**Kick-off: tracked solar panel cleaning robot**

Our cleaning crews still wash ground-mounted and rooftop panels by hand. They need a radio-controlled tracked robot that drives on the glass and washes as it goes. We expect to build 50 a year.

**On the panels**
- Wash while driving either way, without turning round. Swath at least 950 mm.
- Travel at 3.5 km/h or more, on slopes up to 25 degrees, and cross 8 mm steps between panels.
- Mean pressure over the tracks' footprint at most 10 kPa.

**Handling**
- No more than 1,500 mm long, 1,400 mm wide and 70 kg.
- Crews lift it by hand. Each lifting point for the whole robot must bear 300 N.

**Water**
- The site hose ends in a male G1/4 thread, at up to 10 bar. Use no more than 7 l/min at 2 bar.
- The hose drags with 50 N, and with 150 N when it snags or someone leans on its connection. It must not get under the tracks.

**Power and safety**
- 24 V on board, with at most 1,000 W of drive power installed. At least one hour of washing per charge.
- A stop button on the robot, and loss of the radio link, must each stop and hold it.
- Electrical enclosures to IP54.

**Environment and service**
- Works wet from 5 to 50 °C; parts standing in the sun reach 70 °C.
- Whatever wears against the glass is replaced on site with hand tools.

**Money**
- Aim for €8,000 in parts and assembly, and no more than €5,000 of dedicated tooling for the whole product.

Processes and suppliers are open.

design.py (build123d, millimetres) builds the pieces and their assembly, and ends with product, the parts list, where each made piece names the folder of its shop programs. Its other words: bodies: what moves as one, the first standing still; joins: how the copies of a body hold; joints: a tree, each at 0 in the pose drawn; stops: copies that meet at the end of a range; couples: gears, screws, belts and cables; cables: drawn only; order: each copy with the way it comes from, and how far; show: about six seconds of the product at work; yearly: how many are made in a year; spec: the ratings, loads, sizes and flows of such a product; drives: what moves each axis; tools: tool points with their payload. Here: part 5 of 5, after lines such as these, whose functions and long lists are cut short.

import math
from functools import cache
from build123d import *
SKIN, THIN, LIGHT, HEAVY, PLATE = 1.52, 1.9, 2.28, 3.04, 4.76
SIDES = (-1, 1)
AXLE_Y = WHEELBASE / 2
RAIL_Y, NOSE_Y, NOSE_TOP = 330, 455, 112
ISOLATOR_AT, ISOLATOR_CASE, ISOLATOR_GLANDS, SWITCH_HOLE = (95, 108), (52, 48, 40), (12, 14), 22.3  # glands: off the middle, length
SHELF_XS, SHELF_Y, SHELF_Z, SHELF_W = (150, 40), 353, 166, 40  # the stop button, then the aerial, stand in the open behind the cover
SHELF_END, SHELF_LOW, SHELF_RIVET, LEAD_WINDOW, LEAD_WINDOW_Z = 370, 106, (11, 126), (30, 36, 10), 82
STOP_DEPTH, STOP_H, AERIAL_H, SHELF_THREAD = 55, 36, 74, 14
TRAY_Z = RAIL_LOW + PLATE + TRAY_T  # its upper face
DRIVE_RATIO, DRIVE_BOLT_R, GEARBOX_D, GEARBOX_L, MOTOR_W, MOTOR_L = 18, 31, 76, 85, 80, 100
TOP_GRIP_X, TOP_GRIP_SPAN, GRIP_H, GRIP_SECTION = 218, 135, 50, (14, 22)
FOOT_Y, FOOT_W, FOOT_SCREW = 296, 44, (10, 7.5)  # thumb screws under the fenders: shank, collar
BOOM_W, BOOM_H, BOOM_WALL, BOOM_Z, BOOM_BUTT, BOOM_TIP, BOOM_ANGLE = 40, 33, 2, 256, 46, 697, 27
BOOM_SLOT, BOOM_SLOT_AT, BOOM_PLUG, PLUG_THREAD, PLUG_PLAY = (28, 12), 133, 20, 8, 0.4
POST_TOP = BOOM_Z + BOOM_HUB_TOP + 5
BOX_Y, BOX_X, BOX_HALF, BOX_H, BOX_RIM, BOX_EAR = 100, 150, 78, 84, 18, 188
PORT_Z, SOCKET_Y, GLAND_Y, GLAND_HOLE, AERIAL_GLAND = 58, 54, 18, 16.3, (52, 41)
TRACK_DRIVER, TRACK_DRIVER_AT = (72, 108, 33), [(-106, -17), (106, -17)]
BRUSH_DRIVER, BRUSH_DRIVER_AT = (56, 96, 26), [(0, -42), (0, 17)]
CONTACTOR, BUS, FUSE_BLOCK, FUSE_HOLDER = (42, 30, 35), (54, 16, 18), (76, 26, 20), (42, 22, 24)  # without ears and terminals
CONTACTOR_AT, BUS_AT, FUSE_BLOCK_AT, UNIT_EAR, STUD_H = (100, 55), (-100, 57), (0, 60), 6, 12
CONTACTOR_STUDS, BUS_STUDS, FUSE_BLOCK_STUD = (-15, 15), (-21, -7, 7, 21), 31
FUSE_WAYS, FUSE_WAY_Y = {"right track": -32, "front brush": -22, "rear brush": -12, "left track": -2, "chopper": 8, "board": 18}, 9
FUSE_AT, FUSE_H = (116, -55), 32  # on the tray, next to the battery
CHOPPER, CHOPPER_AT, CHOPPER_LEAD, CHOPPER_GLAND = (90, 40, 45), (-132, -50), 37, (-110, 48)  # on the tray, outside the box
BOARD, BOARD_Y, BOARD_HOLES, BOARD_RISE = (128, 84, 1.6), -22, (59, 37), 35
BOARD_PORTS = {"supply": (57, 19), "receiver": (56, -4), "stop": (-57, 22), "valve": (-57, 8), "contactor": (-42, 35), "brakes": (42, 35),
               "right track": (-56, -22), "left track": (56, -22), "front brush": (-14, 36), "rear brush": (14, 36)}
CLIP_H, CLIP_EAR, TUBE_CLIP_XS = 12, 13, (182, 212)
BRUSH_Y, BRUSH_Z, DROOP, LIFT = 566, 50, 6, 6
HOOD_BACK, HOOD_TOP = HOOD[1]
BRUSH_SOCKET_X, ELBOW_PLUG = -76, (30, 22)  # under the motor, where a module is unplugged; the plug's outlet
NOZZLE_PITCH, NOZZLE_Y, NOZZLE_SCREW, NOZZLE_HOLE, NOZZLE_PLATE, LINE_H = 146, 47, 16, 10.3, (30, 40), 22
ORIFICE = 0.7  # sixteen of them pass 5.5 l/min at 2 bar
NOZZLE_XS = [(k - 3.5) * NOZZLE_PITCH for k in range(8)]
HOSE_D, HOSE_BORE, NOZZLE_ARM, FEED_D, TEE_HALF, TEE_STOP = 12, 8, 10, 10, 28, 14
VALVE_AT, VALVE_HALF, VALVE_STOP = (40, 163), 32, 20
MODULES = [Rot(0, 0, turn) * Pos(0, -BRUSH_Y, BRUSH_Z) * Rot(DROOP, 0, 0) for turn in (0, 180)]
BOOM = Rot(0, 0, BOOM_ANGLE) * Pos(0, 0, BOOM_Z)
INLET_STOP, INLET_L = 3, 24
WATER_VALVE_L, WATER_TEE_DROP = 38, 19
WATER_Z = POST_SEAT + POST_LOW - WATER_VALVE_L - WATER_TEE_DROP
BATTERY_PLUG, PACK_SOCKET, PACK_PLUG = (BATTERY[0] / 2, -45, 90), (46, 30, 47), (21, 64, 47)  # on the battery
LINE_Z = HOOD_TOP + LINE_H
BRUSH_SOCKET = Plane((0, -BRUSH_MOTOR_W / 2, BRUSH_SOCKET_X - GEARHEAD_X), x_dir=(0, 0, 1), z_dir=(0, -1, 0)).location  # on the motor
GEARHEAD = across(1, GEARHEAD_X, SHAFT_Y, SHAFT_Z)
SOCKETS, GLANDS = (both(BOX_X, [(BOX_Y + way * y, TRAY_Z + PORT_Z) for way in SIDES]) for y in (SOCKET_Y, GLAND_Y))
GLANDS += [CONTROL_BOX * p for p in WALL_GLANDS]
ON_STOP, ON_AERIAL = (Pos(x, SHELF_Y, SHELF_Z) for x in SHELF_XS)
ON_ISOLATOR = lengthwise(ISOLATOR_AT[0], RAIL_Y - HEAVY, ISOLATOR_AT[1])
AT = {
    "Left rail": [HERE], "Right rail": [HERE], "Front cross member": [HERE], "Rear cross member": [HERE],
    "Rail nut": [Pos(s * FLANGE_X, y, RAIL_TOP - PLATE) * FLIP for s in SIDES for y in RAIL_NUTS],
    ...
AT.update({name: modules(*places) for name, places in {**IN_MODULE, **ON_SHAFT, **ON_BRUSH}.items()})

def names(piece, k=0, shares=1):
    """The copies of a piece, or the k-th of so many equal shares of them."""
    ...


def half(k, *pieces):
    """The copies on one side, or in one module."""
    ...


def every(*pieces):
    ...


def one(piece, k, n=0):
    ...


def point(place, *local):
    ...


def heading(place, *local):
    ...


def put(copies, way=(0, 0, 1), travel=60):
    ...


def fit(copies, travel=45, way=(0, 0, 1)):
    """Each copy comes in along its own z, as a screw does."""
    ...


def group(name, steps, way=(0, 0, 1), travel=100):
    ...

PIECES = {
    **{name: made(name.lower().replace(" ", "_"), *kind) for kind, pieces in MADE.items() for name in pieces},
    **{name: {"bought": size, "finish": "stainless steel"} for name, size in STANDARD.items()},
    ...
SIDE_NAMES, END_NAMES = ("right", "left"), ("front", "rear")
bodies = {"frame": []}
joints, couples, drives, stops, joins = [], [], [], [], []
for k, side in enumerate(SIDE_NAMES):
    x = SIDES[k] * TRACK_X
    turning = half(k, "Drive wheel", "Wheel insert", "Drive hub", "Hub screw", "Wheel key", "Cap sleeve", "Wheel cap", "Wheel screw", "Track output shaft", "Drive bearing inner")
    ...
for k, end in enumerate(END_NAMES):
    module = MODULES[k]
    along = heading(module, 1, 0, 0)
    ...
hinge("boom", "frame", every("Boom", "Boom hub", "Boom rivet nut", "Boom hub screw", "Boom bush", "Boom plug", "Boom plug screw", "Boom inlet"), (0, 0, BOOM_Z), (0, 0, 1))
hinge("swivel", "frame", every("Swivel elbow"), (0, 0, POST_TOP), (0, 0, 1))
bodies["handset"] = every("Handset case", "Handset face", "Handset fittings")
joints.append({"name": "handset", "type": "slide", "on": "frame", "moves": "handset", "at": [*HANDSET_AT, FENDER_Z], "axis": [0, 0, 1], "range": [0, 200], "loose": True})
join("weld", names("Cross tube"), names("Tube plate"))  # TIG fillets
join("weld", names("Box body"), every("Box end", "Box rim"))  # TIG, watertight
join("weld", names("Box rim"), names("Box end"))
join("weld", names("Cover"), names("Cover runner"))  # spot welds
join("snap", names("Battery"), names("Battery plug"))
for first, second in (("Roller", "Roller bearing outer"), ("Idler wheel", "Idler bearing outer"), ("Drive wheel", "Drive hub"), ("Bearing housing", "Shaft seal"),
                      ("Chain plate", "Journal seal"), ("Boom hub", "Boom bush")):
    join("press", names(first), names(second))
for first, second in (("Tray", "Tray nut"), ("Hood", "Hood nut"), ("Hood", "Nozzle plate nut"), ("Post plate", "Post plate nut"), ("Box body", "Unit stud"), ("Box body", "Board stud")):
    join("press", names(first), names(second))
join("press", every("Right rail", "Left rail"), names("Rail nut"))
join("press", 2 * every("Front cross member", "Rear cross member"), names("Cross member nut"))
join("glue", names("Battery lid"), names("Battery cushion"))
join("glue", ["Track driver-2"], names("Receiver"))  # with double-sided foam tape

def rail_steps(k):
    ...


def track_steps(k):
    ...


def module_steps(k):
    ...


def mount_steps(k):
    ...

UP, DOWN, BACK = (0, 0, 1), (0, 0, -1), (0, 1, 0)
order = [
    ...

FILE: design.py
    *[step for n, end in enumerate(END_NAMES) for step in group(f"{end} cross member", [
        *put(f"{end.title()} cross member-1"), *fit(names("Cross member nut", n, 4) + names("Cross member nut", n + 2, 4), 15),
        *fit([names("Cable clip")[n - 2], one("Water tube clip", n)]), *fit(half(n, "Cross member rivet"))])],
    *rail_steps(0), *rail_steps(1), *fit(every("Cross member screw", "Tube screw", "Tray screw"), 20),
    *track_steps(0), *track_steps(1), *mount_steps(0), *mount_steps(1),
    *put(names("Shelf"), BACK, 30), *fit(names("Shelf rivet"), 20), *fit(every("Stop button body", "Stop button head", "Stop button contacts"), 70), *fit(names("Aerial")),
    {"put": names("Isolator body"), "path": [[0, -34, 0], [0, 0, -110]]}, *fit(names("Switch nut"), 60), *fit(names("Isolator key")),
    *fit(names("Fuse holder"), 40), {"put": names("Chopper"), "path": [[0, -10, 0], [0, 0, 130]]}, *fit(every("Fuse screw", "Chopper screw"), 30),
    *group("control box", [
        *put("Box body-1"), *fit(every("Unit stud", "Board stud"), 15, DOWN), *put(names("Box end"), UP, 100), *fit(names("Box rim")),
        *fit(every("Track driver", "Brush driver", "Contactor", "Terminal bar", "Fuse block"), 100), *fit(names("Unit nut"), 100),
        *fit(names("Board standoff"), 100), *fit(names("Controller board"), 70), *fit(names("Board screw"), 70), *fit(names("Receiver"), 70),
        *fit(every("Motor socket", "Gland"), 25), *fit(every("Socket nut", "Gland nut"), 14)], UP, 160),
    *fit(names("Box screw"), 30), *fit(names("Box gasket"), 60), *fit(names("Gasket stop")),
    *put("Box lid-1"), *fit(names("Box lid screw")), *fit(names("Motor plug"), 15),
    *fit(names("Pillar")), *fit(names("Pillar screw"), 20), *fit(names("Battery"), 200), *put("Battery plug-1", BACK, 25),
    *group("battery lid", [*put("Battery lid-1"), *put("Battery cushion-1", DOWN)]), *fit(names("Thumb screw")),
    *group("bridge", [*put("Bridge-1"), *group("post plate", [*put("Post plate-1"), *fit(names("Post plate nut"), 15)], DOWN, 80), *fit(names("Post plate screw")),
                      *group("post", [*put("Post-1"), *put("Water valve-1", DOWN), *put("Water tee-1", DOWN)], DOWN, 160), *fit(names("Post screw"))], UP, 120),
    *fit(names("Bridge screw")),
    *module_steps(0), *module_steps(1),
    *[step for n in range(1, 5) for step in fit([f"Plunger body-{n}", f"Plunger pin-{n}"], 45)],
    *group("cover", [*put("Cover-1"), *put(names("Cover runner"), DOWN, 40), *fit(every("Front strap", "Rear strap"), 20, DOWN), *fit(names("Cover rivet"), 20),
                     *fit(names("Cover handle")), *fit(names("Cover handle screw"), 20)], UP, 140),
    *[{"put": half(k, "Cover screw"), "path": [[0, 0, FOOT_SCREW[0] + 1], [0, 35 * end, 0]]} for k, end in enumerate(SIDES)],
    *group("boom", [*put("Boom-1"), *fit(names("Boom rivet nut")), *put("Boom hub-1"), *fit(names("Boom hub screw")), *fit(names("Boom bush")),
                    *fit("Boom plug-1"), *group("boom tip", [*put("Boom plug-2"), *fit(names("Boom inlet"))], heading(BOOM, 0, 1, 0), 60), *fit(names("Boom plug screw"))], UP, 70),
    *fit(names("Boom circlip")), *put(every("Swivel stem", "Swivel elbow")), *put(bodies["handset"]),
]


def lead(d, finish, *points):
    """A cable through places (x, y, z), each with its heading if it has one, and with its body if that isn't the frame."""
    places = [Vector(p[:3]) for p in points]
    through = []
    for n, p in enumerate(points):
        ahead = [(b - a).normalized() for a, b in zip(places[max(n - 1, 0):n + 1], places[max(n, 1):n + 2])]
        way = Vector(p[3]) if len(p) > 3 else sum(ahead, Vector())
        through.append([p[4] if len(p) > 4 else "frame", [round(v, 2) for v in p[:3]], [round(v, 4) for v in way.normalized()]])
    return {"d": d, "finish": finish, "through": through}


def on_module(k, place, way):
    return (*point(MODULES[k], *place), heading(MODULES[k], *way), f"{END_NAMES[k]} mount")


def clipped(piece, n, way):
    """The two ends of a clip, in the order in which a cable passes them."""
    middle = Vector(point(AT[piece][n], 0, 0, CLIP_H))
    return [(*(middle + Vector(way) * run), way) for run in (-5, 5)]


def on_board(port, aside=0):
    """Where a lead meets its plug or terminal on the board."""
    x, y = BOARD_PORTS[port]
    return x, BOX_Y + BOARD_Y + y + aside, BOARD_Z, DOWN


def on_fuse(way, y=-FUSE_WAY_Y):
    """A way's outlet on the fuse block."""
    return point(AT["Fuse block"][0], FUSE_WAYS[way], y, FUSE_BLOCK[2])


BLACK, RED, GREY = "black rubber", "red plastic", "grey plastic"
PORT, PLUG_X, GLAND_X, SOCKET_IN, GLAND_IN = TRAY_Z + PORT_Z, BOX_X + 32, BOX_X + 22, BOX_X - 14, BOX_X - 8
FLOOR_Z = TRAY_Z + THIN
TERMINAL_Z, BOARD_Z, RECEIVER_Z = FLOOR_Z + 18, FLOOR_Z + BOARD_RISE + BOARD[2], FLOOR_Z + TRACK_DRIVER[2] + 8
FUSE_IN, FUSE_OUT = (point(AT["Fuse holder"][0], way * 15, 0, FUSE_H) for way in SIDES)
ISOLATOR_OUT, ISOLATOR_IN = (point(ON_ISOLATOR, way * ISOLATOR_GLANDS[0], 0, -ISOLATOR_CASE[2] - ISOLATOR_GLANDS[1]) for way in SIDES)
CONTACTOR_OUT, CONTACTOR_IN = (point(AT["Contactor"][0], x, 0, CONTACTOR[2] + STUD_H) for x in CONTACTOR_STUDS)
MINUS = [point(AT["Terminal bar"][0], x, 0, BUS[2] + STUD_H) for x in BUS_STUDS]
PACK_MINUS, PACK_PLUS = (point(AT["Battery plug"][0], 0, PACK_PLUG[1], z) for z in (11, -11))
LEFTWARD, RIGHTWARD, AHEAD = (1, 0, 0), (-1, 0, 0), (0, -1, 0)
CHOPPER_FORK = (CHOPPER_GLAND[0], BOX_Y - 10, FLOOR_Z + TRACK_DRIVER[2] + 9, BACK)  # where its two cores part
BRUSH_LEAD = point(GEARHEAD * BRUSH_SOCKET, -ELBOW_PLUG[0], 0, ELBOW_PLUG[1])
THROTTLE_MOUTH = (VALVE_AT[0], VALVE_AT[1] + VALVE_HALF, LINE_Z)  # its collet lets the tube go by hand when a module is lifted off
# Supply rails
#   24 V pack: LiFePO4 20 Ah, 60 A steady and 100 A for 10 s -> 120 A plug -> 60 A fuse -> isolator -> contactor; 10 mm2
#     all loads together take 51 A at their ratings and 86 A at their peaks; washing takes about 13 A, for 1.5 h
#   24 V drives: contactor -> fuse block -> two track drivers (17 A, peak 28 A; 30 A fuses, 4 mm2) and two brush drivers (7.5 A, peak 14 A; 15 A fuses, 1.5 mm2)
#     precharge: the board's second relay fills the drivers' 3 mF through 15 ohm (2 A, 0.3 s); the contactor closes only once the bus is within 2 V of the pack
#     weld check: the board reads the bus, and starts nothing unless this has fallen below 5 V since the contactor was opened
#     braking: a 15 A way -> the chopper, which holds the bus to 31 V with 290 W, whether the pack takes charge or not; 1.5 mm2, gland in the front wall
#   24 V control: the contactor's live stud -> the fuse block's 5 A way -> the controller board with its 3 A fuse; 1.5 mm2
#   minus: the pack's and every load's meet on the terminal bar, which carries no plus
#   5 V, 0.5 A: regulator on the controller board, good for 72 V, behind a clamp of 53 V at most -> processor and receiver
# Loads and inputs
#   track motors and their Hall sensors: track drivers, by the forward sockets (3 x 2.5 mm2 and 7 signal cores)
#   spring brakes, 24 V 0.62 A each: stop button -> the board's run relay -> two cores of the same cables -> the board's brake output
#   run relay: its coil is fed from the drive bus (the chopper's way), through both track drivers' ready contacts and a switch of its own, which opens
#     with the contactor's; its second pole carries the drivers' enable, from the stop button. A stop, a lost link, a dead bus, a blown fuse or a tripped
#     driver thus closes the brakes and disables all four drivers, whatever the processor does and even past a welded contactor
#   brush motors and their Hall sensors: brush drivers, by the rear sockets and a plug under each motor (3 x 1.5 mm2 and 5 signal cores)
#   stop button, 2 NC: in series with the contactor's coil, the precharge relay's, the brakes and the drivers' enable, and read by the board; right rear gland
#   water valve, 24 V 0.2 A: the board's valve output; right forward gland
#   receiver: the board's serial line, by which the pack's voltage goes back to the handset's screen; a lost link opens the contactor
#   aerial: coaxial lead to the receiver; gland in the rear wall
#   the board's lamp is for service, with the lid off
cables = [
    lead(7, RED, (*PACK_PLUS, BACK), (95, -72, 104), (*FUSE_IN, DOWN)),
    lead(7, RED, (*FUSE_OUT, UP), (158, -58, 122, (1, 0, 0.9)), *clipped("Cable clip", 0, BACK), *clipped("Cable clip", 2, BACK), (145, 250, 120, (-1, -0.3, -0.3)), (*ISOLATOR_IN, BACK)),
    lead(7, RED, (*ISOLATOR_OUT, AHEAD), (108, 244, 88, (1, -0.4, -0.5)), (180, 220, 76), (208, 156, 78, AHEAD), (GLAND_X, BOX_Y + GLAND_Y, PORT, RIGHTWARD), (GLAND_IN, BOX_Y + GLAND_Y, PORT, RIGHTWARD),
         (*CONTACTOR_IN, (-0.2, 1, -0.5))),
    lead(7, BLACK, (*PACK_MINUS, BACK), (104, -76, 140, LEFTWARD), (150, -76, 140), (190, -64, 137), *clipped("Cable clip", 1, BACK), (212, 44, 114, (0, 1, -0.4)), (GLAND_X, BOX_Y - GLAND_Y, PORT, RIGHTWARD),
         (GLAND_IN, BOX_Y - GLAND_Y, PORT, RIGHTWARD), (60, 104, 114, (-1, 0.3, 0)), (-36, 140, 114, (-1, 0.35, -0.1)), (*MINUS[3], (-0.4, 0.2, -1))),
    lead(7, RED, (*CONTACTOR_OUT, (-1, 0, 0.7)), (*point(AT["Fuse block"][0], FUSE_BLOCK_STUD, 0, FUSE_BLOCK[2] + STUD_H), (-0.8, 0, -1))),
    lead(6, GREY, (*point(ON_STOP, 0, 0, -STOP_DEPTH), DOWN), (SHELF_XS[0], RAIL_Y, LEAD_WINDOW_Z - 2, (-0.2, -1, -0.5)), *clipped("Cable clip", 5, RIGHTWARD), (-90, 296, 72), (-176, 226, 79), (-200, 150, 78, AHEAD),
         (-GLAND_X, BOX_Y + GLAND_Y, PORT, LEFTWARD), (-GLAND_IN, BOX_Y + GLAND_Y, PORT, LEFTWARD), (-90, 112, 102), on_board("stop")),
    lead(5, GREY, (35, 14, WATER_Z + WATER_TEE_DROP + WATER_VALVE_L / 2, BACK), (10, 38, 166, RIGHTWARD), (-170, 38, 166, RIGHTWARD), (-198, 60, 126, (0, 0.6, -1)), (-GLAND_X, BOX_Y - GLAND_Y, PORT, LEFTWARD),
         (-GLAND_IN, BOX_Y - GLAND_Y, PORT, LEFTWARD), (-90, 84, 102), on_board("valve")),
    lead(8, BLACK, (-PLUG_X, BOX_Y + SOCKET_Y, PORT, RIGHTWARD), (-213, 122, 116, (0, -1, 0.5)), (-212, 30, 138), (-196, -80, 140), (-185, -190, 152), *clipped("Cable clip", 4, AHEAD), (-176, -340, 150),
         on_module(0, BRUSH_LEAD, LEFTWARD)),
    lead(8, BLACK, (PLUG_X, BOX_Y + SOCKET_Y, PORT, LEFTWARD), (211, 182, 116, (0, 1, 0.9)), *clipped("Cable clip", 3, BACK), (186, 280, 152), (184, 336, 151), on_module(1, BRUSH_LEAD, LEFTWARD)),
    lead(10, "white plastic", (12, 0, WATER_Z, LEFTWARD), (48, 0, WATER_Z, LEFTWARD), (104, -56, 156, AHEAD), (100, -200, 156), *clipped("Water tube clip", 0, AHEAD), (74, -310, 156),
         on_module(0, THROTTLE_MOUTH, AHEAD)),
    lead(10, "white plastic", (-12, 0, WATER_Z, RIGHTWARD), (-140, 0, WATER_Z, RIGHTWARD), (-182, 42, 142, BACK), (-182, 180, 150, BACK), (-120, 240, 156, (1, 0.3, 0)), *clipped("Water tube clip", 1, BACK),
         on_module(1, THROTTLE_MOUTH, AHEAD)),
    lead(FEED_D, "clear", *[(*point(BOOM, 0, y, z), heading(BOOM, 0, -1, rise), body) for y, z, rise, body in (  # the boom's own tube
        (BOOM_TIP - BOOM_PLUG - INLET_L, BOOM_H / 2, 0, "boom"), (BOOM_SLOT_AT + 55, BOOM_H / 2 - 4, 0, "boom"), (BOOM_SLOT_AT, BOOM_H - BOOM_WALL / 2, 0.7, "boom"),
        (30, POST_TOP + 14 - BOOM_Z, 0, "swivel"))]),
    lead(5, BLACK, (*point(ON_AERIAL, 0, 0, -SHELF_THREAD), DOWN), (SHELF_XS[1], SHELF_Y, 112, DOWN), (SHELF_XS[1], RAIL_Y, LEAD_WINDOW_Z + 2, AHEAD),  # the aerial's lead
         *[(*point(GLANDS[-1], 0, 0, z), AHEAD) for z in (22, -8)], (70, 130, 82, (1, -0.6, 0)), (96, 118, RECEIVER_Z, (1, -0.3, 0))),
    lead(3, RED, (*CONTACTOR_IN, (-0.4, 0.3, 1)), (70, 168, 104, RIGHTWARD), (*on_fuse("board", FUSE_WAY_Y), DOWN)),  # the board's supply
    lead(3, RED, (*on_fuse("board"), UP), (34, 124, 104), on_board("supply", -5)),
    lead(3, RED, (*on_fuse("chopper"), UP), (24, 134, 92), (46, 114, 94), on_board("supply", 5)),  # the drive bus, for run relay and precharge
    lead(3, BLACK, (*MINUS[2], UP), (-60, 132, 104, (1, -0.3, 0)), (30, 112, 98, (1, -0.3, -0.1)), on_board("supply")),
    lead(6, GREY, (CHOPPER_GLAND[0], CHOPPER_AT[1] + CHOPPER[1] / 2, TRAY_Z + CHOPPER_LEAD, BACK), *[(*point(GLANDS[-2], 0, 0, z), BACK) for z in (22, -8)], CHOPPER_FORK),  # the chopper's lead
    lead(3, RED, CHOPPER_FORK, (-96, 112, 88), (-60, 122, 92), (-14, 140, 104), (*on_fuse("chopper"), (0.2, 0.3, -1))),
    lead(3, BLACK, CHOPPER_FORK, (-120, 128, 80, BACK), (*MINUS[0], (0, 0.6, -1))),
    lead(3, GREY, (*point(AT["Contactor"][0], 0, -10, CONTACTOR[2]), UP), (60, 138, 112), (-20, 118, 98), on_board("contactor")),  # contactor coil
    lead(3, GREY, (108, 80, RECEIVER_Z, AHEAD), (80, 70, 96), on_board("receiver")),  # receiver
]
cables += [  # the brush drivers' commands
    lead(3, GREY, (0, 80, TERMINAL_Z, (0, 0.8, 1)), (0, 96, 69, BACK), (0, 122, 69, BACK), (-4, 136, 86, UP), (-10, 124, 99, AHEAD), on_board("front brush")),
    lead(3, GREY, (0, 139, TERMINAL_Z, UP), (8, 127, 97, AHEAD), on_board("rear brush")),
]
for s, side, end in zip(SIDES, SIDE_NAMES, END_NAMES):
    inward, terminals = (-s, 0, 0), s * (TRACK_DRIVER_AT[1][0] - TRACK_DRIVER[0] / 2 + 6)
    brush_y = BOX_Y + BRUSH_DRIVER_AT[s > 0][1] + BRUSH_DRIVER[0] / 2 - 6
    cables += [
        lead(10, BLACK, (s * 100, MOTOR_W / 2 - AXLE_Y, 96, BACK), (s * 140, -160, 82), (s * 204, -50, 72), (s * 214, 12, 78, (0, 1, 0.3)), (s * PLUG_X, BOX_Y - SOCKET_Y, PORT, inward)),
        lead(6, BLACK, (s * SOCKET_IN, BOX_Y - SOCKET_Y, PORT, inward), (s * 104, 52, PORT, inward), (terminals, 59, TERMINAL_Z, DOWN)),  # phases and Hall sensors
        lead(5, RED, (*on_fuse(f"{side} track"), (s * 0.3, -0.2, 1)), (s * 48, 132, 90), (terminals, 107, TERMINAL_Z, DOWN)),  # the track driver's supply
        lead(5, BLACK, (*MINUS[s > 0], (0.3, 0.2 * s, 1)), *([(-62, 167, 100, LEFTWARD), (44, 138, 104, (1, -0.7, 0))] if s > 0 else [(-98, 126, 80, (0.5, -1, 0.1)), (-84, 108, 80)]), (terminals, 99, TERMINAL_Z, DOWN)),
        lead(3, GREY, (terminals, 75, TERMINAL_Z, UP), (s * 68, 66, 94), on_board(f"{side} track")),  # speed, direction, enable, Hall pulses and the ready contact
        lead(3, GREY, (s * SOCKET_IN, BOX_Y - SOCKET_Y, PORT + 6, inward), (s * 96, 64, 110), (42 + 24 * s, 100, 106), on_board("brakes")),
        lead(4, BLACK, (s * SOCKET_IN, BOX_Y + SOCKET_Y, PORT, inward), (s * 110, 134, 94), (s * 66, 131, 71, (-s, 0, -0.2)), (s * 42, brush_y + 7 - 6 * s, 69), (s * 24, brush_y, TERMINAL_Z, (-s, 0, -0.6))),  # brush motor
        *[lead(3, colour, start, *[(x * pole, y, 69, AHEAD) for y in (128, 96) if s < 0], (x * pole, brush_y, TERMINAL_Z, (0, -0.8, -1)))  # the brush driver's supply
          for x in [12 + 4 * s] for colour, pole, start in ((RED, 1, (*on_fuse(f"{end} brush"), (0.4, -0.5, 1))), (BLACK, -1, (*MINUS[2], (1, -0.6, 0.6))))],
    ]

NOZZLE_MOUTH = point(MODULES[0], NOZZLE_XS[0], NOZZLE_Y, HOOD_TOP - 11)
product = {
    "name": "Tracked solar panel cleaning robot",
    "yearly": 50,
    "pieces": PIECES, "bodies": bodies, "joins": joins, "joints": joints, "stops": stops, "couples": couples, "drives": drives, "order": order, "cables": cables,
    "tools": [{"on": "Boom plug-2", "at": point(BOOM, 0, BOOM_TIP, BOOM_H / 2), "payload_kg": 2}],  # the full hose that hangs from the boom's tip
    "show": [
        {"move": {"front mount": LIFT, "rear mount": LIFT}, "seconds": 0.6},
        {"move": {"front mount": 0, "rear mount": 0}, "seconds": 0.6},
        {"move": {"left track": 540, "right track": 540, "front shaft": -1800, "rear shaft": -1800, "boom": -27, "swivel": -27}, "seconds": 2.5, "steady": True},
        {"move": {"left track": 900, "right track": 180, "front shaft": -3240, "rear shaft": -3240, "boom": -115, "swivel": -115}, "seconds": 2.3, "steady": True},
    ],
    "spec": {
        "grams": 57400,
        "volts": 24, "watts": 1000, "ip": 54, "mates": [["Boom plug-2", "G1/4"]],
        "loads": [{"on": "Boom plug-2", "newtons": 150, "way": [0, 0, -1], "at": point(BOOM, 0, BOOM_TIP, BOOM_H / 2)},  # a hand on the boom's tip, or a snagged hose
                  *[{"on": grip, "newtons": 300, "way": [0, 0, 1], "at": point(place, 0, 0, GRIP_H)} for grip, place in zip(names("Cover handle"), AT["Cover handle"])]],  # the robot lifted by them
        "flows": [{"of": "water", "bar": 10, "in": point(BOOM, 0, BOOM_TIP - 2, BOOM_H / 2), "out": point(AT["Boom inlet"][0], 0, 0, INLET_STOP + 2), "bore": 6},
                  {"of": "water", "bar": 10, "in": [0, 0, POST_TOP + 8], "out": [0, 0, WATER_Z], "bore": 5},
                  {"of": "water", "bar": 10, "in": point(MODULES[0], VALVE_AT[0], VALVE_AT[1] + VALVE_STOP - 2, LINE_Z), "out": NOZZLE_MOUTH, "bore": ORIFICE - 0.1}],
    },
}
